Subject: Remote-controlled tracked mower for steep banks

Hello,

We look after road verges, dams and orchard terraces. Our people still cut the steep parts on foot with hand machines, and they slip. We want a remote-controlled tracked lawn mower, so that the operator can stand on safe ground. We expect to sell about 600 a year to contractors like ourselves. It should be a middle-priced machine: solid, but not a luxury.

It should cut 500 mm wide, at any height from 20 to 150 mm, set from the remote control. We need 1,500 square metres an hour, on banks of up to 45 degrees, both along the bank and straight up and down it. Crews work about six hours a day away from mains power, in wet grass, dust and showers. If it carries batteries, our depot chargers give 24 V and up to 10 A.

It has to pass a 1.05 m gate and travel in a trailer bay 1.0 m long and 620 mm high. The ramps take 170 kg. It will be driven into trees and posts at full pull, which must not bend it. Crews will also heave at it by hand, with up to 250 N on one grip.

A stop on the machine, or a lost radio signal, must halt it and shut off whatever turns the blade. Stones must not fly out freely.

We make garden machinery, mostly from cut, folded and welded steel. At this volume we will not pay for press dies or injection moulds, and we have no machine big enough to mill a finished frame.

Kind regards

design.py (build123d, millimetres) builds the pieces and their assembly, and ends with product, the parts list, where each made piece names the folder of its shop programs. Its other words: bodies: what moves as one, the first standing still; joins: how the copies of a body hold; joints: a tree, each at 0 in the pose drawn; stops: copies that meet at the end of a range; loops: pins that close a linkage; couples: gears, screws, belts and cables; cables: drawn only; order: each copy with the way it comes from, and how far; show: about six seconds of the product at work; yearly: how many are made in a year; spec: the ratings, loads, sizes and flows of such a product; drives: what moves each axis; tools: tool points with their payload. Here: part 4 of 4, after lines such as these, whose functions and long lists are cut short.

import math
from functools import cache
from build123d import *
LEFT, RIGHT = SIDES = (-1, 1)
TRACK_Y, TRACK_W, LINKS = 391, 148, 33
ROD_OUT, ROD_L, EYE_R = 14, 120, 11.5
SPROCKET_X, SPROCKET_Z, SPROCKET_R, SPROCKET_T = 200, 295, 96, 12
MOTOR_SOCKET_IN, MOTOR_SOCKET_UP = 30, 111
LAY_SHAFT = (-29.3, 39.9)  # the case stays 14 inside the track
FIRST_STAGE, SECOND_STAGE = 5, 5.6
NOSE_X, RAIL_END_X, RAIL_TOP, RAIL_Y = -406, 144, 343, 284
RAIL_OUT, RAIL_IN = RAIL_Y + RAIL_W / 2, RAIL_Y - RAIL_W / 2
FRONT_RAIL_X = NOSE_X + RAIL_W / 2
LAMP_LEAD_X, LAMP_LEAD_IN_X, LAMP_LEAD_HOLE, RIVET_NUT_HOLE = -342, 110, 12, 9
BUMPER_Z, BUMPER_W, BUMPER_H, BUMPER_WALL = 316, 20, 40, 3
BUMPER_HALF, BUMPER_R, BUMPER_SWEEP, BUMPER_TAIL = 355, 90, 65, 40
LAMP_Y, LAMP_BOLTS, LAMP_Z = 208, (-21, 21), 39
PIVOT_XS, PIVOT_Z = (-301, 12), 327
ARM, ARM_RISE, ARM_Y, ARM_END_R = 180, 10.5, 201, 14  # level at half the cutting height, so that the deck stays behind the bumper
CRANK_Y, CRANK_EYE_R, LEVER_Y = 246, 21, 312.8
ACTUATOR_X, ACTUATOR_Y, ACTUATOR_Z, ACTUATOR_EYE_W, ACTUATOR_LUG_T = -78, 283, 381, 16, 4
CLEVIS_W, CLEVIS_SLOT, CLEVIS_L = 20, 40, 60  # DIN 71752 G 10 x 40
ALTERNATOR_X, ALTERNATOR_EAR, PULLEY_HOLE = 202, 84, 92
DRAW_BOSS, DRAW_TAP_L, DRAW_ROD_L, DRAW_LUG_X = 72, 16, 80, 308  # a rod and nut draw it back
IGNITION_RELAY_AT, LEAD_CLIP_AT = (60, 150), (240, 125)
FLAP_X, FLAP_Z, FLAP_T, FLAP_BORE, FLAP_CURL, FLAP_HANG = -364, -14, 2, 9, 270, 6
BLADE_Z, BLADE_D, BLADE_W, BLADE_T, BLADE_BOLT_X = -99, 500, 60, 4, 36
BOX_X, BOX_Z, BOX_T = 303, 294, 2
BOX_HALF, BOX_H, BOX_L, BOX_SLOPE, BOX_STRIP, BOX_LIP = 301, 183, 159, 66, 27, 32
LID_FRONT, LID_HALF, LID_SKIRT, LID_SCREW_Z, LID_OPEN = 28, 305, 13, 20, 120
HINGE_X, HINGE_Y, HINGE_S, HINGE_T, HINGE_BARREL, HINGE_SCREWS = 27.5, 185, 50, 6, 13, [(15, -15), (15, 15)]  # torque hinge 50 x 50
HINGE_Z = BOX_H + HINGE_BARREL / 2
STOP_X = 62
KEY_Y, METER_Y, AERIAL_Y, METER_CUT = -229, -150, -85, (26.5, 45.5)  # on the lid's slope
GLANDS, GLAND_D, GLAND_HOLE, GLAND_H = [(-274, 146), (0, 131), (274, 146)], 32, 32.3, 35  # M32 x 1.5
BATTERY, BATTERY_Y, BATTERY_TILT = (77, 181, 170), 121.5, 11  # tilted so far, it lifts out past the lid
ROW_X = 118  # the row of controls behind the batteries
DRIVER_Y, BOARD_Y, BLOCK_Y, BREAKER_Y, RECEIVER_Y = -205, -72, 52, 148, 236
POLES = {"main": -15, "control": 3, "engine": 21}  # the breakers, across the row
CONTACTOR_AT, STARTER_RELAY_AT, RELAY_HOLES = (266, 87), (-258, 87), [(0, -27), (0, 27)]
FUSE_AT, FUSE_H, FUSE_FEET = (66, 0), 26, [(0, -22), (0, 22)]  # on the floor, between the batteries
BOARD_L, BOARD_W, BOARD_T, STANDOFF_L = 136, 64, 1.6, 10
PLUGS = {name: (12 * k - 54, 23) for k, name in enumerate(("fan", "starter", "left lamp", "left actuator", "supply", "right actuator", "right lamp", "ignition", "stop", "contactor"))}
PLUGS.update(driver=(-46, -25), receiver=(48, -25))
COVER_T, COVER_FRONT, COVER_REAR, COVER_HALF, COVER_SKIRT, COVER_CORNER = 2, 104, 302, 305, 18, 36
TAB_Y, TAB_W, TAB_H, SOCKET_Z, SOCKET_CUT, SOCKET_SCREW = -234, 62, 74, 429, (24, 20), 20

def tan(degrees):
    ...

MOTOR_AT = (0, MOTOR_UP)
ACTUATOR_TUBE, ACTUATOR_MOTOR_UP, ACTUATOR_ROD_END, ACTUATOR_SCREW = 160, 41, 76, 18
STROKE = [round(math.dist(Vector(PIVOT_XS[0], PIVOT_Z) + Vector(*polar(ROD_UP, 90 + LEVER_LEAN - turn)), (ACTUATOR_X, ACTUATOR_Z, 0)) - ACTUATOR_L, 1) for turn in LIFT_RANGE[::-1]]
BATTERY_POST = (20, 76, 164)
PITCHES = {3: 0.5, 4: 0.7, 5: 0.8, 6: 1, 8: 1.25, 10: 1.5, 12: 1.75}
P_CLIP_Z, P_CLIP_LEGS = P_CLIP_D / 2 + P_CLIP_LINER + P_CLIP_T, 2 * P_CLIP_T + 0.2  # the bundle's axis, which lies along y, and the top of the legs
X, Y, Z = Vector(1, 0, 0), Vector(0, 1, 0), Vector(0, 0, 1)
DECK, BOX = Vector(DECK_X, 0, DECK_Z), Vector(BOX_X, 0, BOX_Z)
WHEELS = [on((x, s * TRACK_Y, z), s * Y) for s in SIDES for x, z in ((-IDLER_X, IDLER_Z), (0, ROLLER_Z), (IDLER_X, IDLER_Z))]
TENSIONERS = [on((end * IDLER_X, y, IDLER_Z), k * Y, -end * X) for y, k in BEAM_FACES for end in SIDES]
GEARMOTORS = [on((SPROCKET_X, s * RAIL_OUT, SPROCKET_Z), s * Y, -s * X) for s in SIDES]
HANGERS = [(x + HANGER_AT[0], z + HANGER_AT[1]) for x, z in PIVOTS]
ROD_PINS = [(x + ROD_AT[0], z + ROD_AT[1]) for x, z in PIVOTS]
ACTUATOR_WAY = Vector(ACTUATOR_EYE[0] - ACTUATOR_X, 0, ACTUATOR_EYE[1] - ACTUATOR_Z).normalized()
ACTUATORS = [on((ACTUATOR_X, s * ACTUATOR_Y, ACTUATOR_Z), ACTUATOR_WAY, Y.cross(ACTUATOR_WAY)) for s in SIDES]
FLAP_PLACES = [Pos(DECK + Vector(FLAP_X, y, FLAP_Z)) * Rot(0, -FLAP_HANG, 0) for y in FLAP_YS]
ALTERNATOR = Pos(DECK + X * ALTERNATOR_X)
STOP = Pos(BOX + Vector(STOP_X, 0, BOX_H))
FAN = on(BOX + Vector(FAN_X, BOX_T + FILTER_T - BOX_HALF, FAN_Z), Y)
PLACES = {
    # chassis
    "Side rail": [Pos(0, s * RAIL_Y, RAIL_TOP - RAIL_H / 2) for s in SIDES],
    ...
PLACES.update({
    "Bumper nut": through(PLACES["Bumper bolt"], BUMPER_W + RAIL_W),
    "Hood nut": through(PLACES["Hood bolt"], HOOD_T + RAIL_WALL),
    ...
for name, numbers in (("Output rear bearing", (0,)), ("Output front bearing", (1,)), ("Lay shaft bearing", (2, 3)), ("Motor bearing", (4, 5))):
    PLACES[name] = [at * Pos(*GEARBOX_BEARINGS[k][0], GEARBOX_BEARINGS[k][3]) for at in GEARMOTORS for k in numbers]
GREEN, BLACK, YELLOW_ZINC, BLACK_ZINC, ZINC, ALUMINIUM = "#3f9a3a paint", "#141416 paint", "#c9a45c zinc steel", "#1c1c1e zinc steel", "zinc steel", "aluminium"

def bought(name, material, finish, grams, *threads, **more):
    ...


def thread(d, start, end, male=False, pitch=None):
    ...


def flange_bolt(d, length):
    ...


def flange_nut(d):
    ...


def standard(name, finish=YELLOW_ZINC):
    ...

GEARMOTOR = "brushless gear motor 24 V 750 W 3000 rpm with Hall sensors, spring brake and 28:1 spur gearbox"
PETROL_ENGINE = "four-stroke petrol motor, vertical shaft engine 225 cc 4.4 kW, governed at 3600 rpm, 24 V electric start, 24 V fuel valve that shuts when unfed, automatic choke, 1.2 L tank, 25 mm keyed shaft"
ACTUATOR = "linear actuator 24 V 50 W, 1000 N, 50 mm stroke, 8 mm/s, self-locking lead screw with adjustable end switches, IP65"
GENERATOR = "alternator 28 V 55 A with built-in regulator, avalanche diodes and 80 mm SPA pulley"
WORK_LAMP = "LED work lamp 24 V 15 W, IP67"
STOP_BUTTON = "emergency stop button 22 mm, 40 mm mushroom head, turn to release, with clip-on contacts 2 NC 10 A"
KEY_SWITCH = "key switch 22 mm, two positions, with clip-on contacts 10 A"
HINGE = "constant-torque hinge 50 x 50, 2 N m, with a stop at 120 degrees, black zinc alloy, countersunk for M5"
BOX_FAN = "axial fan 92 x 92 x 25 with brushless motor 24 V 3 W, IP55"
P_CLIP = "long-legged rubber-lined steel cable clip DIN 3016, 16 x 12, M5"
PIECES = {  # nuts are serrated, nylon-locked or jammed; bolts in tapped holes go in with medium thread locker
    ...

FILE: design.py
    "Engine starter": bought(PETROL_ENGINE, "steel", BLACK, 1000),
    "Engine valve cover": bought(PETROL_ENGINE, "steel", ZINC, 150),
    "Engine plug cap": bought(PETROL_ENGINE, "steel", ZINC, 35),
    "Engine silencer": bought(PETROL_ENGINE, "steel", BLACK, 900),
    "Engine air cleaner": bought(PETROL_ENGINE, "PP", "#1c1c1e plastic", 300),
    "Engine fuel valve": bought(PETROL_ENGINE, "steel", ZINC, 80),
    "Engine oil cap": bought(PETROL_ENGINE, "PA6", "#f09a1e plastic", 30),
    "Alternator housing": bought(GENERATOR, "aluminium", ALUMINIUM, 2000, thread(10, (DRAW_BOSS, 0, ROD_OUT), (DRAW_BOSS - DRAW_TAP_L - 2, 0, ROD_OUT))),
    "Alternator rotor": bought(GENERATOR, "steel", "steel", 1500),
    "Lamp body": bought(WORK_LAMP, "aluminium", BLACK, 260, *[thread(6, (0, y, 0), (0, y, 14)) for y in LAMP_BOLTS]),
    "Lamp lens": bought(WORK_LAMP, "PC", "#e8ecee plastic", 14),
    "Battery": bought("sealed pure-lead battery 12 V 16 Ah, 181 x 77 x 170, for charging at up to 60 A", "ABS", "#26282b plastic", 7000),
    "Motor driver": bought("two-channel brushless motor driver 24 V, 2 x 60 A peak, Hall inputs, brake outputs, potted", "aluminium", ALUMINIUM, 450),
    "Distribution block": bought("distribution block, 2 poles, 125 A", "PA6", "grey plastic", 170),
    "Breakers": bought("DC circuit breakers 100 A, 10 A and 63 A, 18 x 81 each, on a rail plate, with a link bar across their inputs", "PA6", "white plastic", 420),
    "Receiver": bought("radio receiver 2.4 GHz, 5 V, SBUS with failsafe", "ABS", "black plastic", 20),
    "Charge fuse": bought("blade fuse holder with cover and 15 A fuse, two screw feet", "PA6", "black plastic", 20),
    "Contactor": bought("contactor 24 V coil, 120 A", "PA6", "black plastic", 150),
    "Starter relay": bought("starter relay 24 V coil, 80 A", "PA6", "black plastic", 70),
    "Ignition relay": bought("sealed relay 24 V coil, one normally closed contact 20 A, IP67", "PA6", "black plastic", 45),
    "Fan filter": bought("fan filter 92 x 92, stainless mesh in a plastic frame", "PA6", "black plastic", 9),
    "Fan frame": bought(BOX_FAN, "PBT-GF30", "black plastic", 50),
    "Fan rotor": bought(BOX_FAN, "PBT-GF30", "black plastic", 34),
    "Stop body": bought(STOP_BUTTON, "PA6", "#f2d21e plastic", 18, thread(22, (0, 0, -1), (0, 0, -13), True, 1.5)),
    "Stop head": bought(STOP_BUTTON, "PA6", "#e02a26 plastic", 12),
    "Stop contacts": bought(STOP_BUTTON, "PA6", "grey plastic", 24),
    "Key contacts": bought(KEY_SWITCH, "PA6", "grey plastic", 24),
    "Key switch": bought(KEY_SWITCH, "zinc", "chrome", 45, thread(22, (0, 0, -1), (0, 0, -13), True, 1.5)),
    "Panel nut": bought("panel nut M22 x 1.5", "PA6", "black plastic", 2, thread(22, (0, 0, 0), (0, 0, 6), False, 1.5)),
    "Voltmeter": bought("snap-in panel voltmeter 5 to 30 V, 48 x 29", "ABS", "black plastic", 18),
    "Aerial": bought("stub aerial 2.4 GHz, M6 foot", "TPE", "black plastic", 10, thread(6, (0, 0, 0), (0, 0, -12), True)),
    "Charge socket": bought("charging socket 24 V 16 A with flip cap", "PA6", "#f5b01e plastic", 22),
    "Hinge fixed leaf": bought(HINGE, "zinc", BLACK, 71),
    "Hinge moving leaf": bought(HINGE, "zinc", BLACK, 49),
    "Handle": bought("fixed cylindrical handle 22 x 76, M8 insert", "bakelite", "black plastic", 50, thread(8, (0, 0, 0), (0, 0, 18))),
    "Clevis washer": bought("washer ISO 7092 M10", "steel", ZINC, 2),
    "Clevis": bought("clevis DIN 71752 G 10 x 40", "steel", YELLOW_ZINC, 115, thread(10, (CLEVIS_L, 0, 0), (CLEVIS_SLOT, 0, 0))),
    "Bush": bought("flanged sintered bush 12 x 18 x 8, flange 24 x 3", "sintered bronze", "bronze", 11.4),
    "Hub bush": bought("flanged sintered bush 12 x 18 x 12, flange 24 x 3", "sintered bronze", "bronze", 15.2),
    "Circlip": bought("bore circlip DIN 472 47 x 1.75, groove 49.5 x 1.85", "spring steel", "blackened steel", 6.5, flexible=True),
    "Sprocket key": bought("parallel key DIN6885 A 8 x 7 x 32, steel C45", "steel C45", "steel", 13.3),
    "Crank key": bought("parallel key DIN6885 A 8 x 7 x 45, steel C45", "steel C45", "steel", 19),
    "Pin clip": bought("shaft circlip DIN 471 12 x 1, groove 11.5 x 1.1", "spring steel", "blackened steel", 0.5, flexible=True),
    "P-clip band": bought(P_CLIP, "steel", ZINC, 6.7),
    "P-clip liner": bought(P_CLIP, "rubber", "black rubber", 1.7, flexible=True),
    "Lid seal": bought("self-adhesive EPDM sealing strip 20 x 2 with a bead, 598 long", "rubber EPDM", "black rubber", 29),
    "Battery pad": bought("self-adhesive EPDM foam tape 22 x 3, 160 long", "foam", "black rubber", 1.5),
    "Post washer": bought("large or penny washer ISO7093 M6, 18 x 1.6, zinc steel", "steel", YELLOW_ZINC, 2.8),
    "Rivet nut": bought("blind rivet nut M6, flat head, sheet 0.5-3, steel", "steel", ZINC, 4.3, thread(6, (0, 0, -7.5), (0, 0, -14))),
    "Gland": bought("cable gland M32 x 1.5 with multi-hole insert, nylon", "PA6", "black plastic", 32, thread(GLAND_D, (0, 0, 0), (0, 0, -9), True, 1.5)),
    "Gland nut": bought("gland lock nut M32 x 1.5, nylon", "PA6", "black plastic", 5.5, thread(GLAND_D, (0, 0, 0), (0, 0, 7), False, 1.5)),
    "Rail grommet": bought("narrow-lipped cable grommet 8 x 12 x 15, groove 2", "rubber", "black rubber", 1, flexible=True),
    "Standoff": bought("brass hexagon spacer M3 x 10, tapped through", "brass", "brass", 1.7, thread(3, (0, 0, 0), (0, 0, STANDOFF_L))),
    **{name: flange_bolt(*size) for name, size in {
        "Bumper bolt": (10, 80), "Hood bolt": (8, 16), "Lamp bolt": (6, 12), "Axle bolt": (12, 30), "Gearmotor bolt": (8, 20), "Hub bolt": (8, 25), "Support bolt": (8, 16), "Engine bolt": (10, 30), "Alternator bolt": (8, 25),
        "Tray bolt": (6, 12), "Drive bolt": (8, 16), "Guard bolt": (6, 16), "Box bolt": (8, 16), "Handle bolt": (8, 20), "Cover bolt": (6, 16)}.items()},
    **{name: flange_nut(d) for name, d in {
        "Bumper nut": 10, "Hood nut": 8, "Alternator nut": 8, "Guard nut": 6, "Box nut": 8, "Strap nut": 5, "Unit nut": 4, "Fan nut": 4, "Filter nut": 4, "Relay nut": 4, "Clip nut": 5,
        "Aerial nut": 6, "Cover nut": 6}.items()},
    **{name: standard(size) for name, size in {
        "Tension rod": "ROD M10x120", "Tension nut": "ISO4032 M10", "Tie nut": "ISO4032 M10", "Linkage nut": "ISO7040 M8", "Post bolt": "ISO4017 M6x150",
        "Deck nut": "ISO7040 M8", "Flap nut": "ISO7040 M8", "Draw rod": "ROD M10x80", "Draw nut": "ISO7040 M10", "Blade bolt": "ISO4017 M10x50"}.items()},
    **{name: standard(size, ZINC) for name, size in {
        "Axle washer": "ISO7089 M12", "Pin washer": "ISO7089 M12", "Strap screw": "ISO7045 M5x12", "Unit screw": "ISO7045 M4x12", "Fan screw": "ISO7045 M4x35", "Board screw": "ISO7045 M3x6", "Lid screw": "ISO7380 M6x10",
        "Flap washer": "ISO7089 M8", "Filter screw": "ISO7045 M4x12", "Relay screw": "ISO7045 M4x12", "Clip screw": "ISO7045 M5x12", "Clinch nut": "CLINCH M6", "Tray nut": "CLINCH M6", "Hinge nut": "CLINCH M5"}.items()},
    "Hinge screw": standard("ISO10642 M5x12", "blackened steel"),
    "Set screw": standard("ISO4026 M5x6", "blackened steel"),
    **{f"{name} bearing {ring}": bought(f"sealed {kind}", "bearing steel 100Cr6", "steel", grams)
       for name, kind, masses in (("Wheel", "deep-groove ball bearing 6204-2RS, 20 x 47 x 14", (34, 72)), ("Support", "self-aligning ball bearing 2203-2RS, 17 x 40 x 16", (29, 60)))
       for ring, grams in zip(("inner", "outer"), masses)},
}


# ---------------------------------------------------------------- bodies, joins and joints
def copies(name, *numbers):
    """The copies with these numbers, or all of them."""
    return [f"{name}-{k}" for k in numbers or range(1, len(PLACES[name]) + 1)]


def unit(name, k=1):
    """All parts of one bought unit."""
    twice = ("Lay shaft bearing", "Motor bearing")
    return [copy for piece, entry in PIECES.items() if entry.get("bought") == name for copy in (copies(piece, 2 * k - 1, 2 * k) if piece in twice else copies(piece, k))]


def hinge(name, parent, at, axis=Y, **more):
    return {"name": name, "type": "hinge", "on": parent, "moves": name, "at": list(at), "axis": list(axis), **more}


def pin(first, second, point, y):
    return {"between": [first, second], "at": [point[0], y, point[1]], "axis": list(Y)}


def joined(kind, piece, *others):
    return [[other, piece, kind] for other in others]


HANDS = ((1, LEFT, "left"), (2, RIGHT, "right"))
WHEEL_NAMES = [f"{hand} {wheel}" for _, _, hand in HANDS for wheel in ("front idler", "roller", "rear idler")]
WHEEL_COPIES = ["Idler-1", "Roller-1", "Idler-2", "Idler-3", "Roller-2", "Idler-4"]
FLAP_COPIES = copies("Flap") + copies("Narrow flap")
CRANKSHAFT = ["Engine crankshaft-1", "Crank key-1", "Crank pulley-1", "Blade adapter-1", "Blade-1", "Blade washer-1", "Blade bolt-1", *copies("Drive bolt")]

BODIES = {
    "frame": [],
    "lift": ["Crossbar-1", *copies("Outer lever"), *copies("Front crank"), *copies("Crank hub", 1, 2), *copies("Lift arm", 1, 2), *copies("Bush", 1, 2, 3, 4), *copies("Hub bush", 1, 2, 3, 4),
             *copies("Lever bolt"), *copies("Eye spacer"), *copies("Linkage nut", 3, 4)],
    "deck": ["Deck-1", "Engine ring-1", "Belt-1", "Belt guard-1", "Alternator housing-1", *[copy for copy in unit(PETROL_ENGINE) if copy not in CRANKSHAFT], *unit(P_CLIP), *copies("Pin washer", 9, 10, 11, 12),
             *[copy for name in ("Deck lug", "Lug gusset", "Deck pin", "Deck nut", "Engine bolt", "Alternator bolt", "Alternator nut", "Draw lug", "Draw rod", "Draw nut", "Ignition relay", "Relay screw", "Relay nut",
                                 "Clip screw", "Clip nut", "Tray bolt", "Tray nut", "Rear guard", "Guard strip", "Guard bolt", "Guard nut") for copy in copies(name)]],
    "flap rod": ["Flap rod-1", *copies("Flap washer"), *copies("Flap nut")],
    "blade": CRANKSHAFT,
    "alternator": ["Alternator rotor-1"],
    "lid": ["Lid-1", "Lid seal-1", "Stop body-1", "Key switch-1", "Voltmeter-1", "Aerial-1", "Aerial nut-1", *copies("Panel nut"), "Stop contacts-1", "Key contacts-1", *copies("Hinge moving leaf", 1, 2), *copies("Hinge nut", 5, 6, 7, 8),
            *copies("Hinge screw", 5, 6, 7, 8)],
    "lid screw": ["Lid screw-1"],
    "stop": ["Stop head-1"],
    "fan": ["Fan rotor-1"],
    **{name: [wheel, *copies("Wheel bearing outer", 2 * k - 1, 2 * k), f"Circlip-{k}"] for k, (name, wheel) in enumerate(zip(WHEEL_NAMES, WHEEL_COPIES), 1)},
    **{f"flap {k}": [flap] for k, flap in enumerate(FLAP_COPIES, 1)},
}
JOINTS = [
    hinge("lift", "frame", (PIVOT_XS[0], 0, PIVOT_Z)),
    hinge("deck", "lift", (HANGERS[0][0], 0, HANGERS[0][1])),
    hinge("blade", "deck", DECK, -Z),
    hinge("alternator", "deck", ALTERNATOR.position, -Z),
    hinge("fan", "frame", FAN.position),
    {"name": "lid screw", "type": "screw", "on": "frame", "moves": "lid screw", "at": list(PLACES["Lid screw"][0].position), "axis": list(X), "pitch": PITCHES[6], "range": [0, 4320], "comes_out": True},
    hinge("lid", "frame", BOX + Vector(HINGE_X, 0, HINGE_Z), -Y, range=[0, LID_OPEN], after={"lid screw": 4320}, holds_by=["Hinge fixed leaf-1", "Hinge moving leaf-1"]),
    {"name": "stop", "type": "slide", "on": "lid", "moves": "stop", "at": list(STOP.position), "axis": list(-Z), "range": [0, 5], "holds_by": ["Stop body-1", "Stop head-1"]},
    *[hinge(name, "frame", at.position, -Y) for name, at in zip(WHEEL_NAMES, WHEELS)],
    hinge("flap rod", "deck", DECK + Vector(FLAP_X, 0, FLAP_Z), slack=True),
    *[hinge(f"flap {k}", "flap rod", at.position, slack=True) for k, at in enumerate(FLAP_PLACES, 1)],
]
LOOPS, COUPLES = [], [{"follows": "alternator", "drive": "blade", "between": ["Alternator rotor-1", "Crank pulley-1"], "belt": "Belt-1"}]
DRIVES = [{"joint": "blade", "by": ["Engine crankcase-1", "Engine crankshaft-1"], "rated": 11.5, "peak": 14, "speed": 21600},
          {"joint": "fan", "by": ["Fan frame-1", "Fan rotor-1"], "rated": 0.005, "peak": 0.01, "speed": 16800}]
JOINS = [  # welds are MIG fillets
    *joined("weld", "Front rail-1", *copies("Side rail")),
    *joined("weld", "Rear beam-1", "Left side plate-1", "Right side plate-1"),
    *joined("weld", "Crossbar-1", *copies("Outer lever"), *copies("Front crank")),
    *joined("weld", "Deck-1", "Engine ring-1", "Draw lug-1", *copies("Deck lug"), *copies("Lug gusset")),
    *[[lug, gusset, "weld"] for lug, gusset in zip(copies("Deck lug"), copies("Lug gusset"))],
    *joined("weld", "Box-1", *copies("Box end"), *copies("Cover bracket")),
    # self-clinching nuts hold by the sheet that flows into their undercut, and keys sit in P9 keyways; both are drawn at size
    ["Clinch nut-1", "Box-1", "press"], ["Crank key-1", "Engine crankshaft-1", "press"],
    *joined("press", "Deck-1", *copies("Tray nut")),
    *joined("press", "Box-1", *copies("Hinge nut", 1, 2, 3, 4)),
    *joined("press", "Lid-1", *copies("Hinge nut", 5, 6, 7, 8)),
    ["Voltmeter-1", "Lid-1", "snap"], ["Lid seal-1", "Lid-1", "glue"],
    *[[ring, wheel, "press"] for k, wheel in enumerate(WHEEL_COPIES, 1) for ring in copies("Wheel bearing outer", 2 * k - 1, 2 * k)],
]
for k, s, hand in HANDS:
    plate, sprocket, gearmotor = f"{hand.capitalize()} side plate-1", f"{hand} sprocket", GEARMOTORS[k - 1]
    BODIES.update({
        sprocket: [f"{name}-{k}" for name in ("Sprocket", "Sprocket hub", "Sprocket key", "Gearbox output", "Hub washer", "Hub bolt", "Support bearing outer")],
        f"{hand} lay shaft": [f"Gearbox lay shaft-{k}"],
        f"{hand} rotor": [f"Motor rotor-{k}"],
        f"{hand} rear crank": [f"Rear crank-{k}", f"Crank hub-{2 + k}", f"Lift arm-{2 + k}", f"Bush-{4 + k}", *copies("Hub bush", 4 + k, 6 + k)],
        f"{hand} tie rod": [f"Tie rod-{k}", *copies("Clevis", 2 * k - 1, 2 * k), *copies("Tie nut", 2 * k - 1, 2 * k), f"Clevis bolt-{k}", *copies("Clevis washer", *range(k, 9, 2)), f"Linkage nut-{4 + k}"],
        f"{hand} actuator swing": [f"Actuator body-{k}", f"Actuator motor-{k}"],
        f"{hand} actuator": [f"Actuator rod-{k}"],
    })
    JOINTS += [
        hinge(sprocket, "frame", (SPROCKET_X, s * TRACK_Y, SPROCKET_Z), -Y),
        hinge(f"{hand} lay shaft", "frame", (gearmotor * Pos(*LAY_SHAFT, 20)).position, -Y),
        hinge(f"{hand} rotor", "frame", (gearmotor * Pos(*MOTOR_AT, -30)).position, -Y),
        hinge(f"{hand} rear crank", "frame", (PIVOT_XS[1], s * CRANK_Y, PIVOT_Z)),
        hinge(f"{hand} tie rod", "lift", (ROD_PINS[0][0], s * CRANK_Y, ROD_PINS[0][1])),
        hinge(f"{hand} actuator swing", "frame", ACTUATORS[k - 1].position),
        {"name": f"{hand} actuator", "type": "slide", "on": f"{hand} actuator swing", "moves": f"{hand} actuator", "at": list(ACTUATORS[k - 1].position + ACTUATOR_WAY * ACTUATOR_TUBE), "axis": list(ACTUATOR_WAY), "range": STROKE},
    ]
    LOOPS += [pin(f"{hand} actuator", "lift", ROD_PINS[0], s * ACTUATOR_Y), pin(f"{hand} tie rod", f"{hand} rear crank", ROD_PINS[1], s * CRANK_Y), pin("deck", f"{hand} rear crank", HANGERS[1], s * ARM_Y)]
    COUPLES += [{"follows": f"{hand} lay shaft", "drive": sprocket, "ratio": -SECOND_STAGE, "between": [f"Gearbox lay shaft-{k}", f"Gearbox output-{k}"], "unit": True},
                {"follows": f"{hand} rotor", "drive": f"{hand} lay shaft", "ratio": -FIRST_STAGE, "between": [f"Motor rotor-{k}", f"Gearbox lay shaft-{k}"], "unit": True},
                *[{"follows": name, "drive": sprocket, "between": [wheel, f"Sprocket-{k}"], "belt": f"Track-{k}"} for name, wheel in zip(WHEEL_NAMES, WHEEL_COPIES) if name.startswith(hand)]]
    # 750 W at 3000 rpm is 2.4 N m; through 28:1 at 90% that is 60 N m at 107 rpm, or 4.2 km/h. A slope of 45 degrees asks all of that
    # Across a slope or nose down the machine stands to 55 degrees; nose up to 42, so it climbs forward to 35 and backs up what is steeper
    # The deck asks 620 N of each actuator, whose end switches are set to STROKE. It has no brake of its own: the lead screw locks itself
    DRIVES += [{"joint": sprocket, "by": [f"Motor stator-{k}", f"Motor rotor-{k}"], "rated": 60, "peak": 90, "speed": 642, "brake": True},
               {"joint": f"{hand} actuator", "by": [f"Actuator body-{k}", f"Actuator rod-{k}"], "rated": 1000, "peak": 1200, "speed": 8, "brake": True}]
    JOINS += [
        *joined("weld", f"Side rail-{k}", f"Rail cap-{k}", plate, *copies("Actuator lug", 2 * k - 1, 2 * k), *copies("Pivot sleeve", k, 2 + k)),
        *joined("weld", plate, f"Track beam-{k}", f"Gusset-{k}"),
        *joined("weld", f"Track beam-{k}", f"Support pad-{k}", *copies("Tension lug", *range(4 * k - 3, 4 * k + 1))),
        [f"Sprocket-{k}", f"Sprocket hub-{k}", "weld"], [f"Support stub-{k}", f"Support plate-{k}", "weld"], [f"Handle plate-{k}", f"Box end-{k}", "weld"],
        [f"Battery pad-{k}", f"Battery strap-{k}", "glue"],
        [f"Rivet nut-{k}", f"Side rail-{k}", "crimp"], *joined("snap", f"Side rail-{k}", *copies("Rail grommet", k, 2 + k)),
        [f"Sprocket key-{k}", f"Gearbox output-{k}", "press"], [f"Support bearing outer-{k}", f"Sprocket hub-{k}", "press"],
        [f"Bush-{k}", f"Outer lever-{k}", "press"],
    ]
    for row, name in enumerate(("Front crank", "Rear crank")):
        hub, arm = f"Crank hub-{2 * row + k}", f"Lift arm-{2 * row + k}"
        JOINS += [*joined("weld", hub, f"{name}-{k}", arm), *joined("press", hub, *copies("Hub bush", 4 * row + k, 4 * row + 2 + k)), [f"Bush-{2 * row + 2 + k}", arm, "press"]]


# ---------------------------------------------------------------- order of assembly
def put(what, way=None, travel=0):
    return {"put": [what] if isinstance(what, str) else what, **({"from": [round(v, 4) for v in way], "travel": travel} if way is not None else {})}


def lead(what, *moves):
    """It comes in round a corner; the moves lead from its place outward."""
    return {**put(what), "path": [list(move) for move in moves]}


def fit(name, travel, *numbers, way=1):
    """Each copy comes along the axis of its own place."""
    steps = {}
    for k in numbers or range(1, len(PLACES[name]) + 1):
        steps.setdefault(tuple(round(v, 4) + 0 for v in way * Plane(PLACES[name][k - 1]).z_dir), []).append(f"{name}-{k}")
    return [put(what, axis, travel) for axis, what in steps.items()]


def group(name, steps, way, travel):
    return [{"group": name, "steps": steps}, put("@" + name, way, travel)]


def bolted(name, travel, *numbers, screw="bolt"):
    return fit(f"{name} {screw}", travel, *numbers) + fit(f"{name} nut", 16, *numbers)


def bearing(name, k):
    return [f"{name} bearing inner-{k}", f"{name} bearing outer-{k}"]


ORDER = [put("Front rail-1")]
for k, s, hand in HANDS:  # the welded chassis
    ORDER += [put(f"Side rail-{k}", s * Y, 50), *fit("Rail cap", 20, k), *fit("Pivot sleeve", 60, k, 2 + k), put(copies("Actuator lug", 2 * k - 1, 2 * k), Z, 20), put(f"{hand.capitalize()} side plate-1", s * Y, 60), put(f"Gusset-{k}", s * Y + Z, 40),
              *group(f"{hand} beam", [put(f"Track beam-{k}"), put(copies("Tension lug", 4 * k - 3, 4 * k - 2), -Y, 20), put(copies("Tension lug", 4 * k - 1, 4 * k), Y, 20), *fit("Support pad", 20, k)], -Z, 40)]
ORDER += [put("Rear beam-1", X, 70), *fit("Rivet nut", 25), *fit("Rail grommet", 15), put(unit(WORK_LAMP, 1), Z, 30), put(unit(WORK_LAMP, 2), Z, 30), *fit("Lamp bolt", 70),
          put("Lamp hood-1", -X, 90), *fit("Hood bolt", 25), *fit("Hood nut", 60), *fit("Bumper sleeve", 70), put("Bumper-1", -X, 150), *fit("Bumper bolt", 90), lead(copies("Bumper nut"), X * 40, Z * 150)]

for k, (name, wheel) in enumerate(zip(WHEEL_NAMES, WHEEL_COPIES), 1):
    out = Plane(WHEELS[k - 1]).z_dir
    ORDER += group(name, [put(wheel), put(bearing("Wheel", 2 * k - 1), out, 70), *fit("Axle", 100, k, way=-1), *fit("Axle spacer", 70, 2 * k - 1), put(bearing("Wheel", 2 * k), out, 50), *fit("Circlip", 30, k),
                          *fit("Axle spacer", 30, 2 * k)], -Z, 140)
ORDER += [*fit("Tension bracket", 20), *fit("Axle washer", 15), *fit("Axle bolt", 40)]
for k, at in enumerate(TENSIONERS, 1):
    ORDER += [put(copies("Tension nut", 3 * k - 2, 3 * k - 1), -Z, 50), *fit("Tension rod", 130, k), *fit("Tension nut", 50, 3 * k)]

for k, s, hand in HANDS:
    ORDER += [put(unit(GEARMOTOR, k), s * Y, 180), *fit("Gearmotor bolt", 30, *range(4 * k - 3, 4 * k + 1)), *fit("Sprocket key", 12, k),
              *group(f"{hand} sprocket", [put(f"Sprocket hub-{k}"), *fit("Sprocket", 70, k)], s * Y, 100), *fit("Hub washer", 45, k), *fit("Hub bolt", 65, k), put(bearing("Support", k), s * Y, 25),
              put(unit(ACTUATOR, k), Z, 120), *fit("Actuator bolt", 50, k), *fit("Linkage nut", 20, k)]


def crank_steps(name, k, s, row):
    """A crank and its arm go on their hub."""
    return [put(f"Crank hub-{2 * row + k}"), put(f"{name}-{k}", s * Y, 20), put(f"Lift arm-{2 * row + k}", -s * Y, 20), *fit("Hub bush", 15, 4 * row + k, 4 * row + 2 + k), *fit("Bush", 12, 2 * row + 2 + k)]


ORDER += group("lift", [put("Crossbar-1"), *[step for k, s, hand in HANDS for step in (*group(f"{hand} front crank", crank_steps("Front crank", k, s, 0), s * Y, 140), put(f"Outer lever-{k}", s * Y, 20))],
                        *fit("Bush", 12, 1, 2)], Z, 220)
ORDER += [put(copies("Pin washer", 1, 2), -Z, 70), *fit("Front pin", 140), *fit("Pin washer", 15, 5, 6), *fit("Pin clip", 15, 1, 2), *fit("Set screw", 12, 1, 2)]

ORDER += group("deck", [
    put("Deck-1"), put("Engine ring-1", Z, 20), put([*copies("Deck lug"), "Draw lug-1"], Z, 20), put(copies("Lug gusset"), Z, 150), *fit("Tray nut", 12),
    *fit("Ignition relay", 20), *bolted("Relay", 20, screw="screw"), put(unit(P_CLIP), Z, 20), *bolted("Clip", 20, screw="screw"),
    put(unit(GENERATOR), Z, 60), *bolted("Alternator", 35), *fit("Draw rod", 90), *fit("Draw nut", 35),
    *[step for k, s, hand in HANDS for step in (*group(f"{hand} rear crank", crank_steps("Rear crank", k, s, 1), Z, 60), put(f"Pin washer-{10 + k}", Z, 40))], *fit("Deck pin", 40, 3, 4), *fit("Deck nut", 20, 3, 4),
    put(unit(PETROL_ENGINE), Z, 250), *fit("Engine bolt", 40), *fit("Crank key", 12), put("Crank pulley-1", -Z, 80),
    {"put": ["Belt-1"], "in_place": "wound"},  # it is laid on with the alternator slid forward
    put("Belt guard-1", -Z, 80), *fit("Tray bolt", 20),
    put("Blade adapter-1", -Z, 60), put("Blade-1", -Z, 30), *fit("Drive bolt", 25), *fit("Blade washer", 15), *fit("Blade bolt", 50),
    *[put(flap, -Z, 110) for flap in FLAP_COPIES], *fit("Flap rod", 590), *fit("Flap washer", 20), *fit("Flap nut", 20), *fit("Rear guard", 20), *fit("Guard strip", 20), *bolted("Guard", 25)], -Z, 420)
ORDER += [put(copies("Pin washer", 3, 4, 9, 10), Z, 60), *fit("Rear pin", 130), *fit("Pin washer", 10, 7, 8), *fit("Pin clip", 10, 3, 4), *fit("Set screw", 12, 3, 4),
          *[lead(f"Deck pin-{k}", s * Y * 32, Z * 120) for k, s, _ in HANDS], *fit("Deck nut", 20, 1, 2)]

for k, s, hand in HANDS:
    ORDER += [{"group": f"{hand} tie rod", "steps": [put(f"Tie rod-{k}"), *fit("Tie nut", 35, 2 * k - 1, 2 * k, way=-1), put(f"Clevis-{2 * k - 1}", -X, 25), put(f"Clevis-{2 * k}", X, 25)]},
              lead(f"@{hand} tie rod", Z * 24, X * 45, Z * 120),
              lead(copies("Eye spacer", k, 2 + k) + copies("Clevis washer", k, 2 + k), X * -28, Z * 120), put(copies("Clevis washer", 4 + k, 6 + k), Z, 40),
              *fit("Lever bolt", 100, k), *fit("Clevis bolt", 40, k), *fit("Linkage nut", 20, 2 + k, 4 + k),
              {"put": [f"Track-{k}"], "in_place": "wound"},  # it is levered on from the side, with both idlers drawn in
              put(f"Support shim-{k}", s * Y, 60), *group(f"{hand} support", [put(f"Support plate-{k}"), *fit("Support stub", 20, k, way=-1)], s * Y, 60), *fit("Support bolt", 18, *range(3 * k - 2, 3 * k + 1))]

ORDER += [
    *group("box", [put("Box-1"), *[put(f"Box end-{k}", s * Y, 20) for k, s, _ in HANDS], put(copies("Cover bracket"), -X, 20), *fit("Handle plate", 20), *fit("Clinch nut", 12), *fit("Hinge nut", 12, 1, 2, 3, 4),
                   *fit("Gland", 20), *fit("Gland nut", 12), *fit("Handle", 20), *fit("Handle bolt", 25), *fit("Contactor", 160), *fit("Starter relay", 160), *bolted("Unit", 160, 11, 12, 13, 14, screw="screw")], X, 120),
    lead(copies("Box bolt", 1, 2), X * 80, Z * 200), *fit("Box bolt", 25, 3, 4), *[lead(f"Box nut-{k}", X * -16, -s * Y * 120, Z * 200) for k, s, _ in HANDS],
    lead(copies("Box nut", 3, 4), Z * 14, X * 70, Z * 200),
    put(copies("Fan filter"), X, 130), lead(unit(BOX_FAN), Y * 5, X * 20, Z * 200), *bolted("Fan", 40, screw="screw"),
    *fit("Filter screw", 18), lead(copies("Filter nut", 1, 2), Y * -12, X * 50, Z * 200), *fit("Filter nut", 16, 3, 4),
    *[put(f"{name}-1", Z, 190) for name in ("Motor driver", "Distribution block", "Breakers", "Receiver", "Charge fuse")], *bolted("Unit", 18, *range(1, 11), 17, 18, screw="screw"),
    *fit("Standoff", 15), *fit("Board screw", 12, 1, 2, 3, 4), put("Control board-1", Z, 190), *fit("Board screw", 12, 5, 6, 7, 8),
    {**put(copies("Battery"), Z.rotate(Axis.Y, BATTERY_TILT), 200), "turn": {"at": list(BOX + Vector(BOX_T + BATTERY[0] - 3, 0, BOX_T + 3)), "axis": list(Y), "angle": BATTERY_TILT}},
    *[step for k, _, hand in HANDS for step in group(f"{hand} strap", [put(f"Battery strap-{k}"), *fit("Battery pad", 20, k)], X, 160)], *bolted("Strap", 160, screw="screw"),
    *group("lid", [put("Lid-1"), *fit("Hinge nut", 12, 5, 6, 7, 8), put("Lid seal-1", -Z, 20), put(["Stop body-1", "Stop head-1"], Z, 25), *fit("Key switch", 25), *fit("Panel nut", 20), put("Stop contacts-1", -Z, 15), put("Key contacts-1", -X - Z, 15),
                   *fit("Voltmeter", 30), *fit("Aerial", 20), *fit("Aerial nut", 15)], X, 160),
    put(unit(HINGE, 1), Z, 20), put(unit(HINGE, 2), Z, 20), *fit("Hinge screw", 20), *fit("Lid screw", 20),
    *fit("Cover post", 20), *group("cover", [put("Top cover-1"), *fit("Charge socket", 35), *bolted("Unit", 18, 15, 16, screw="screw")], Z, 100), *fit("Post washer", 15), *fit("Post bolt", 160),
    *fit("Cover bolt", 25), *[lead(f"Cover nut-{k}", Z * -26, X * -40, s * Y * 260) for k, s, _ in HANDS],
]


# ---------------------------------------------------------------- wiring
def cable(d, colour, *corners):
    """A cable along straight runs, with bends of three and a half diameters. A corner is a point on the frame, or (body, point)."""
    corners = [corner if isinstance(corner, tuple) else ("frame", corner) for corner in corners]
    runs = [b - a for (_, a), (_, b) in zip(corners, corners[1:])]
    ways = [run.normalized() for run in runs]
    stations = [(*corners[0], ways[0])]
    for k, (body, point) in enumerate(corners[1:-1]):
        cut = 3.5 * d * tan(ways[k].get_angle(ways[k + 1]) / 2)
        stations += [(body, point - ways[k] * cut, ways[k]), (body, point + ways[k + 1] * cut, ways[k + 1])]
    stations.append((*corners[-1], ways[-1]))
    return {"d": d, "finish": f"{colour} rubber", "through": [[body, [round(v, 1) for v in point], [round(v, 3) for v in way]] for body, point, way in stations]}


def in_box(*points, body="frame"):
    return [(body, BOX + Vector(*point)) for point in points]


def on_deck(*points):
    return [("deck", DECK + Vector(*point)) for point in points]


def on_frame(*points):
    return [Vector(*point) for point in points]


def rise(x, y, z, high):
    """From a terminal that faces up."""
    return in_box((x, y, z), (x, y, high))


def plug(name, high):
    x, y = PLUGS[name]
    return rise(ROW_X - y, BOARD_Y + x, BOX_T + STANDOFF_L + BOARD_T, high)


def block_terminal(pole, way, high):
    """The distribution block has six ways on each pole; 1 is plus."""
    return rise(ROW_X - 8 * pole, BLOCK_Y + 9 * (way - 3.5), 40, high)


def driver_terminal(y, high):
    return rise(ROW_X - 22, DRIVER_Y + y, 48, high)


def breaker_terminal(pole, side, high):
    """Side -1 takes the battery, side 1 the load."""
    return rise(ROW_X + POLES[pole], BREAKER_Y + 33 * side, 52, high)


def fuse_terminal(side, high):
    """Side 1 takes the battery, side -1 the charging socket."""
    return rise(FUSE_AT[0], FUSE_AT[1] + 12 * side, BOX_T + FUSE_H, high)


def battery_post(y, out):
    return in_box((BOX_T + BATTERY[0] / 2 + BATTERY_POST[0] + 6.5, y, 160.5), (out, y, 160.5))


def wall_terminal(at, x, dy, dz, out):
    return in_box((BOX_T + x, at[0] + dy, at[1] + dz), (out, at[0] + dy, at[1] + dz))


def gland(number, dy, dz, inside, outside):
    y, z = GLANDS[number]
    return in_box((inside, y + dy, z + dz), (-GLAND_H - outside, y + dy, z + dz))


def under_lid(y, depth, out):
    """From the back of what is fitted in the lid's slope."""
    return in_box(*[(BOX_L - BOX_SLOPE / 2 - k / math.sqrt(2), y, BOX_H - BOX_SLOPE / 2 - k / math.sqrt(2)) for k in (depth, depth + out)], body="lid")


def to_deck(dy, dz, inside, last_x):
    """One lead of the bundle that hangs in a loop from the middle gland to the clip on the deck. It leaves the others at last_x."""
    start, bend = gland(1, 0, 0, inside, 30)
    middle = [start, bend, ("frame", Vector(250, 165, bend[1].Z)), *on_deck(*[(x, LEAD_CLIP_AT[1], P_CLIP_Z) for x in (308, last_x)])]
    ways = [(b - a).normalized() for (_, a), (_, b) in zip(middle, middle[1:])]
    off, corners = Vector(0, dy, dz), []
    for (body, point), way, mitre in zip(middle, ways[:1] + ways, [a + b for a, b in zip(ways[:1] + ways, ways + ways[-1:])]):
        off -= way * (off.dot(mitre) / way.dot(mitre))
        corners.append((body, point + off))
    return corners


def on_relay(x, y, z, high):
    return on_deck(*[(IGNITION_RELAY_AT[0] + x, IGNITION_RELAY_AT[1] + y, up) for up in (z, high)])


INNER_POST, OUTER_POST = BATTERY_Y - BATTERY_POST[1], BATTERY_Y + BATTERY_POST[1]

# Supply rails
#   24 V battery rail, 16 mm2: two 12 V 16 Ah batteries in series > the link bar of three breakers
#   24 V drive rail, 100 A in 16 mm2 (70 A at both motors' rated torque, 110 A peak): main breaker > contactor > distribution block > motor driver. Nothing else feeds it
#   24 V engine rail, 63 A in 10 mm2: engine breaker > alternator (28 V, 55 A), and > starter relay > 24 V starter (35 A while cranking); back through the engine's earth lead.
#     The alternator keeps its battery when the main breaker or the contactor opens
#   24 V control rail, 10 A in 1.5 mm2: control breaker > key switch > control board and voltmeter
#   24 V charging, 15 A in 1.5 mm2: charging socket > its own fuse > the breakers' link bar
#   5 V, 0.5 A: converter on the control board > microcontroller, tilt sensor and receiver. Nose up past 35 degrees the forward drive stops
# Loads and inputs; each job has a plug of its own kind on the board
#   Track motors, 35 A rated and 55 A peak each: the driver's two 60 A channels; one silicone cable each, with three phases of 4 mm2, five Hall cores and two brake cores
#   Lift actuators, 2 A each: the board's two reversing relays; one twin cable each. Their end switches are inside
#   Lamps, 0.6 A each: the board's lamp relay; one twin cable each
#   Contactor, starter relay, ignition relay and fan: the board's low-side switches; one twin cable each
#   Ignition relay, on the deck: it earths the magneto unless its coil is fed, so a broken lead or a pulled plug stops the engine
#   Fuel valve, at the carburettor's jet: it lies in parallel with the ignition relay's coil and shuts when unfed
#   Stop button: both contacts in series with the coils of the contactor and of the lift, starter and ignition relays. It cuts all drives, the brakes close, and the magneto is earthed
#   Receiver: SBUS to one UART of the microcontroller, which commands the driver by another and stops everything when the signal is lost
# The glands grip what leaves the box. The leads to the deck and to the lid hang in loops, long enough for the lowest cut and the open lid; a clip holds the first on the deck
CABLES = [
    cable(8, "red", *battery_post(-INNER_POST, 100), *battery_post(INNER_POST, 100)[::-1]),
    cable(8, "red", *battery_post(OUTER_POST, 103), *breaker_terminal("main", -1, 125)[::-1]),
    cable(8, "red", *breaker_terminal("main", 1, 95), *wall_terminal(CONTACTOR_AT, 54, 10.5, 8, 110)[::-1]),
    cable(8, "red", *wall_terminal(CONTACTOR_AT, 54, -10.5, 8, 92), *in_box((92, 130, 92)), *block_terminal(1, 6, 92)[::-1]),
    cable(8, "black", *battery_post(-OUTER_POST, 103), *in_box((103, -197, 101), (124, -100, 112)), *block_terminal(-1, 1, 122)[::-1]),
    cable(8, "red", *block_terminal(1, 1, 80), *driver_terminal(40, 80)[::-1]),
    cable(8, "black", *block_terminal(-1, 2, 90), *driver_terminal(31, 90)[::-1]),
    cable(6, "red", *breaker_terminal("engine", 1, 92), *in_box((146, -150, 92), (88, -205, 86)), *wall_terminal(STARTER_RELAY_AT, 40, 8, 8, 72)[::-1]),
    cable(3, "black", *block_terminal(-1, 3, 62), *plug("supply", 62)[::-1]),
    cable(3, "black", *plug("driver", 64), *driver_terminal(22, 64)[::-1]),
    cable(3, "black", *plug("receiver", 76), *in_box((130, 90, 86), (130, 200, 86)), *rise(ROW_X, RECEIVER_Y - 10, 19, 70)[::-1]),
    cable(3, "black", *plug("contactor", 104), *in_box((88, 225, 100)), *wall_terminal(CONTACTOR_AT, 46, 0, -10, 76)[::-1]),
    cable(3, "black", *plug("starter", 70), *in_box((88, -222, 72)), *wall_terminal(STARTER_RELAY_AT, 32, 0, -10, 70)[::-1]),
    cable(3, "black", *plug("fan", 58), *in_box((112, -150, 58), (112, -250, 60), (112, -274, 38))),
    cable(3, "red", *breaker_terminal("control", -1, 68), *in_box((90, 88, 66), (90, 22, 62)), *fuse_terminal(1, 56)[::-1]),
    # to the lid
    cable(4, "black", *plug("stop", 100), *in_box((92, 10, 84), (18, 12, 40), (14, -10, 84)), *in_box((STOP_X, -5, 96), (STOP_X, -5, BOX_H - 45), body="lid")),
    cable(3, "red", *breaker_terminal("control", 1, 104), *in_box((88, -228, 94), (60, -234, 30), (50, -240, 70)), *under_lid(KEY_Y - 5, 45, 26)[::-1]),
    cable(3, "red", *plug("supply", 94), *in_box((92, -222, 98), (56, -228, 40), (22, -226, 70)), *under_lid(KEY_Y + 4, 45, 30)[::-1]),
    cable(3, "red", *under_lid(KEY_Y + 8, 45, 12.5), *under_lid(METER_Y + 3, 18, 30)[::-1]),
    cable(3, "black", *block_terminal(-1, 6, 70), *in_box((140, -100, 68), (140, -190, 70), (100, -190, 82)), *under_lid(METER_Y - 3, 18, 24)[::-1]),
    cable(2, "black", *rise(ROW_X, RECEIVER_Y + 10, 19, 100), *in_box((140, 0, 104), (140, -140, 100), (100, -130, 104)), *under_lid(AERIAL_Y, 12, 24)[::-1]),

    # to the deck and the charging socket
    cable(7, "black", *block_terminal(-1, 4, 108), *in_box((100, 8, 110)), *to_deck(3.7, -2.2, 26, 190), *on_deck((130, 100, 30), (64, 72, 30))),
    cable(7, "red", *wall_terminal(STARTER_RELAY_AT, 40, -8, 8, 136), *in_box((136, -60, 100), (96, -2, 104)), *to_deck(0, 4.3, 22, 185), *on_deck((185, 92, 135), (134, 92, 135))),
    cable(7, "red", *breaker_terminal("engine", 1, 116), *in_box((100, -4, 114)), *to_deck(-3.7, -2.2, 26, 205), *on_deck((215, 95, 176), (ALTERNATOR_X + 20, 24, 176), (ALTERNATOR_X + 20, 24, 148))),
    cable(7, "black", *on_deck((ALTERNATOR_X + 20, -24, 148), (ALTERNATOR_X + 20, -24, 176), (215, -95, 176), (180, -85, 40), (130, -40, 30), (89.5, -33.3, 30))),  # the alternator's earth
    cable(3, "black", *plug("ignition", 122), *in_box((90, 7, 122)), *to_deck(5.6, 3.3, 22, 170), *on_relay(0, -10, 24, 48)[::-1]),
    cable(3, "black", *on_relay(-7, 8, 32, 140), *on_deck((54, 76, 140))),  # to the magneto
    cable(3, "black", *on_relay(-7, -10, 24, 42), *on_deck((-20, 126, 22), (-140, 104, 50), (-185, 104, 50))),  # to the fuel valve
    cable(3, "black", *on_relay(7, 8, 32, 58), *on_deck((0, 140, 45), (0, 96, 40))),  # to the crankcase
    *[cable(3, "grey", *start, *gland(1, dy, dz, 22, 12), *on_frame((240, -110 + dy, 446), (170, TAB_Y + y, SOCKET_Z), (COVER_FRONT + 24, TAB_Y + y, SOCKET_Z)))
      for start, dy, dz, y in ((fuse_terminal(-1, 128), -6.9, 4, -3), ([*block_terminal(-1, 5, 100), *in_box((96, 0, 112))], 0, -8, 3))],
]
for k, s, hand in HANDS:
    gate, inlet = 2 * (k - 1), (ACTUATORS[k - 1] * Pos(ACTUATOR_MOTOR_UP + 4, 0, 7)).position
    CABLES += [
        cable(10.5, "black", *driver_terminal(27 * s - 25, 150 - 50 * (k - 1)), *in_box((96, -100, 100), (100, 245, 148))[:2 * (k - 1)], *gland(gate, 0, 4.5, 36, BOX_X - GLAND_H - SPROCKET_X),
              *on_frame((SPROCKET_X, s * (RAIL_OUT - MOTOR_SOCKET_IN), SPROCKET_Z + MOTOR_SOCKET_UP))),
        cable(6, "black", *plug(f"{hand} actuator", 86), *in_box((112, s * 256, 86), (108, s * 266, 140)), *gland(gate, -s * 4.5, -5.5, 60, 8), *on_frame((170, s * 256, 430), (118, s * 262, 400), (70, s * 280, 348), (-22, s * ACTUATOR_Y, 348)),
              (f"{hand} actuator swing", inlet - ACTUATOR_WAY * 42), (f"{hand} actuator swing", inlet)),
        cable(4, "black", *plug(f"{hand} lamp", 90), *in_box((128, s * 262, 90), (118, s * 268, 136)), *gland(gate, s * 3.5, -6.5, 66, 17),
              *on_frame(*[(x, s * RAIL_Y, z) for x, z in ((275, 254), (LAMP_LEAD_IN_X, 254), (LAMP_LEAD_IN_X, 292), (LAMP_LEAD_X, 292), (LAMP_LEAD_X, 366))],
                        (LAMP_LEAD_X, s * (LAMP_Y + 50), 382), (FRONT_RAIL_X + 20, s * (LAMP_Y + 50), 382))),
    ]

product = {
    "name": "Remote-controlled tracked mower, 500 mm cut",
    "yearly": 600,
    "pieces": PIECES,
    "bodies": BODIES,
    "joins": JOINS,
    "joints": JOINTS,
    "stops": [{"joint": "lid", "at": LID_OPEN, "between": ["Hinge moving leaf-1", "Hinge fixed leaf-1"]},
              *[{"joint": f"{hand} actuator", "at": STROKE[0], "between": [f"Actuator rod-{k}", f"Actuator body-{k}"]} for k, _, hand in HANDS]],
    "loops": LOOPS,
    "couples": COUPLES,
    "drives": DRIVES,
    "tools": [{"on": "Blade-1", "at": list(DECK + Z * BLADE_Z), "payload_kg": 0}],
    "cables": CABLES,
    "order": ORDER,
    "show": [{"move": {"blade": 1440, "fan": 1440}, "seconds": 1, "steady": True},
             {"move": {"left actuator": -25, "right actuator": -25, "blade": 3600, "fan": 3600}, "seconds": 1.5},
             {"move": {"left sprocket": 360, "right sprocket": 360, "blade": 5760, "fan": 5760}, "seconds": 1.5, "steady": True},
             {"move": {"left sprocket": 540, "right sprocket": 180, "blade": 7200, "fan": 7200}, "seconds": 1, "steady": True},
             {"move": {"left actuator": 0, "right actuator": 0, "blade": 8640, "fan": 8640}, "seconds": 1}],
    "spec": {"size": [900, 930, 520], "grams": 140000, "volts": 24,
             "loads": [{"on": "Bumper-1", "newtons": 1140, "way": list(X), "at": [NOSE_X - BUMPER_W, -BUMPER_HALF, BUMPER_Z]},  # both tracks' rated pull
                       {"on": "Handle-1", "newtons": 250, "way": list(Z)}, {"joint": "left sprocket", "newton_metres": 90}, {"joint": "blade", "newton_metres": 14}]},
}
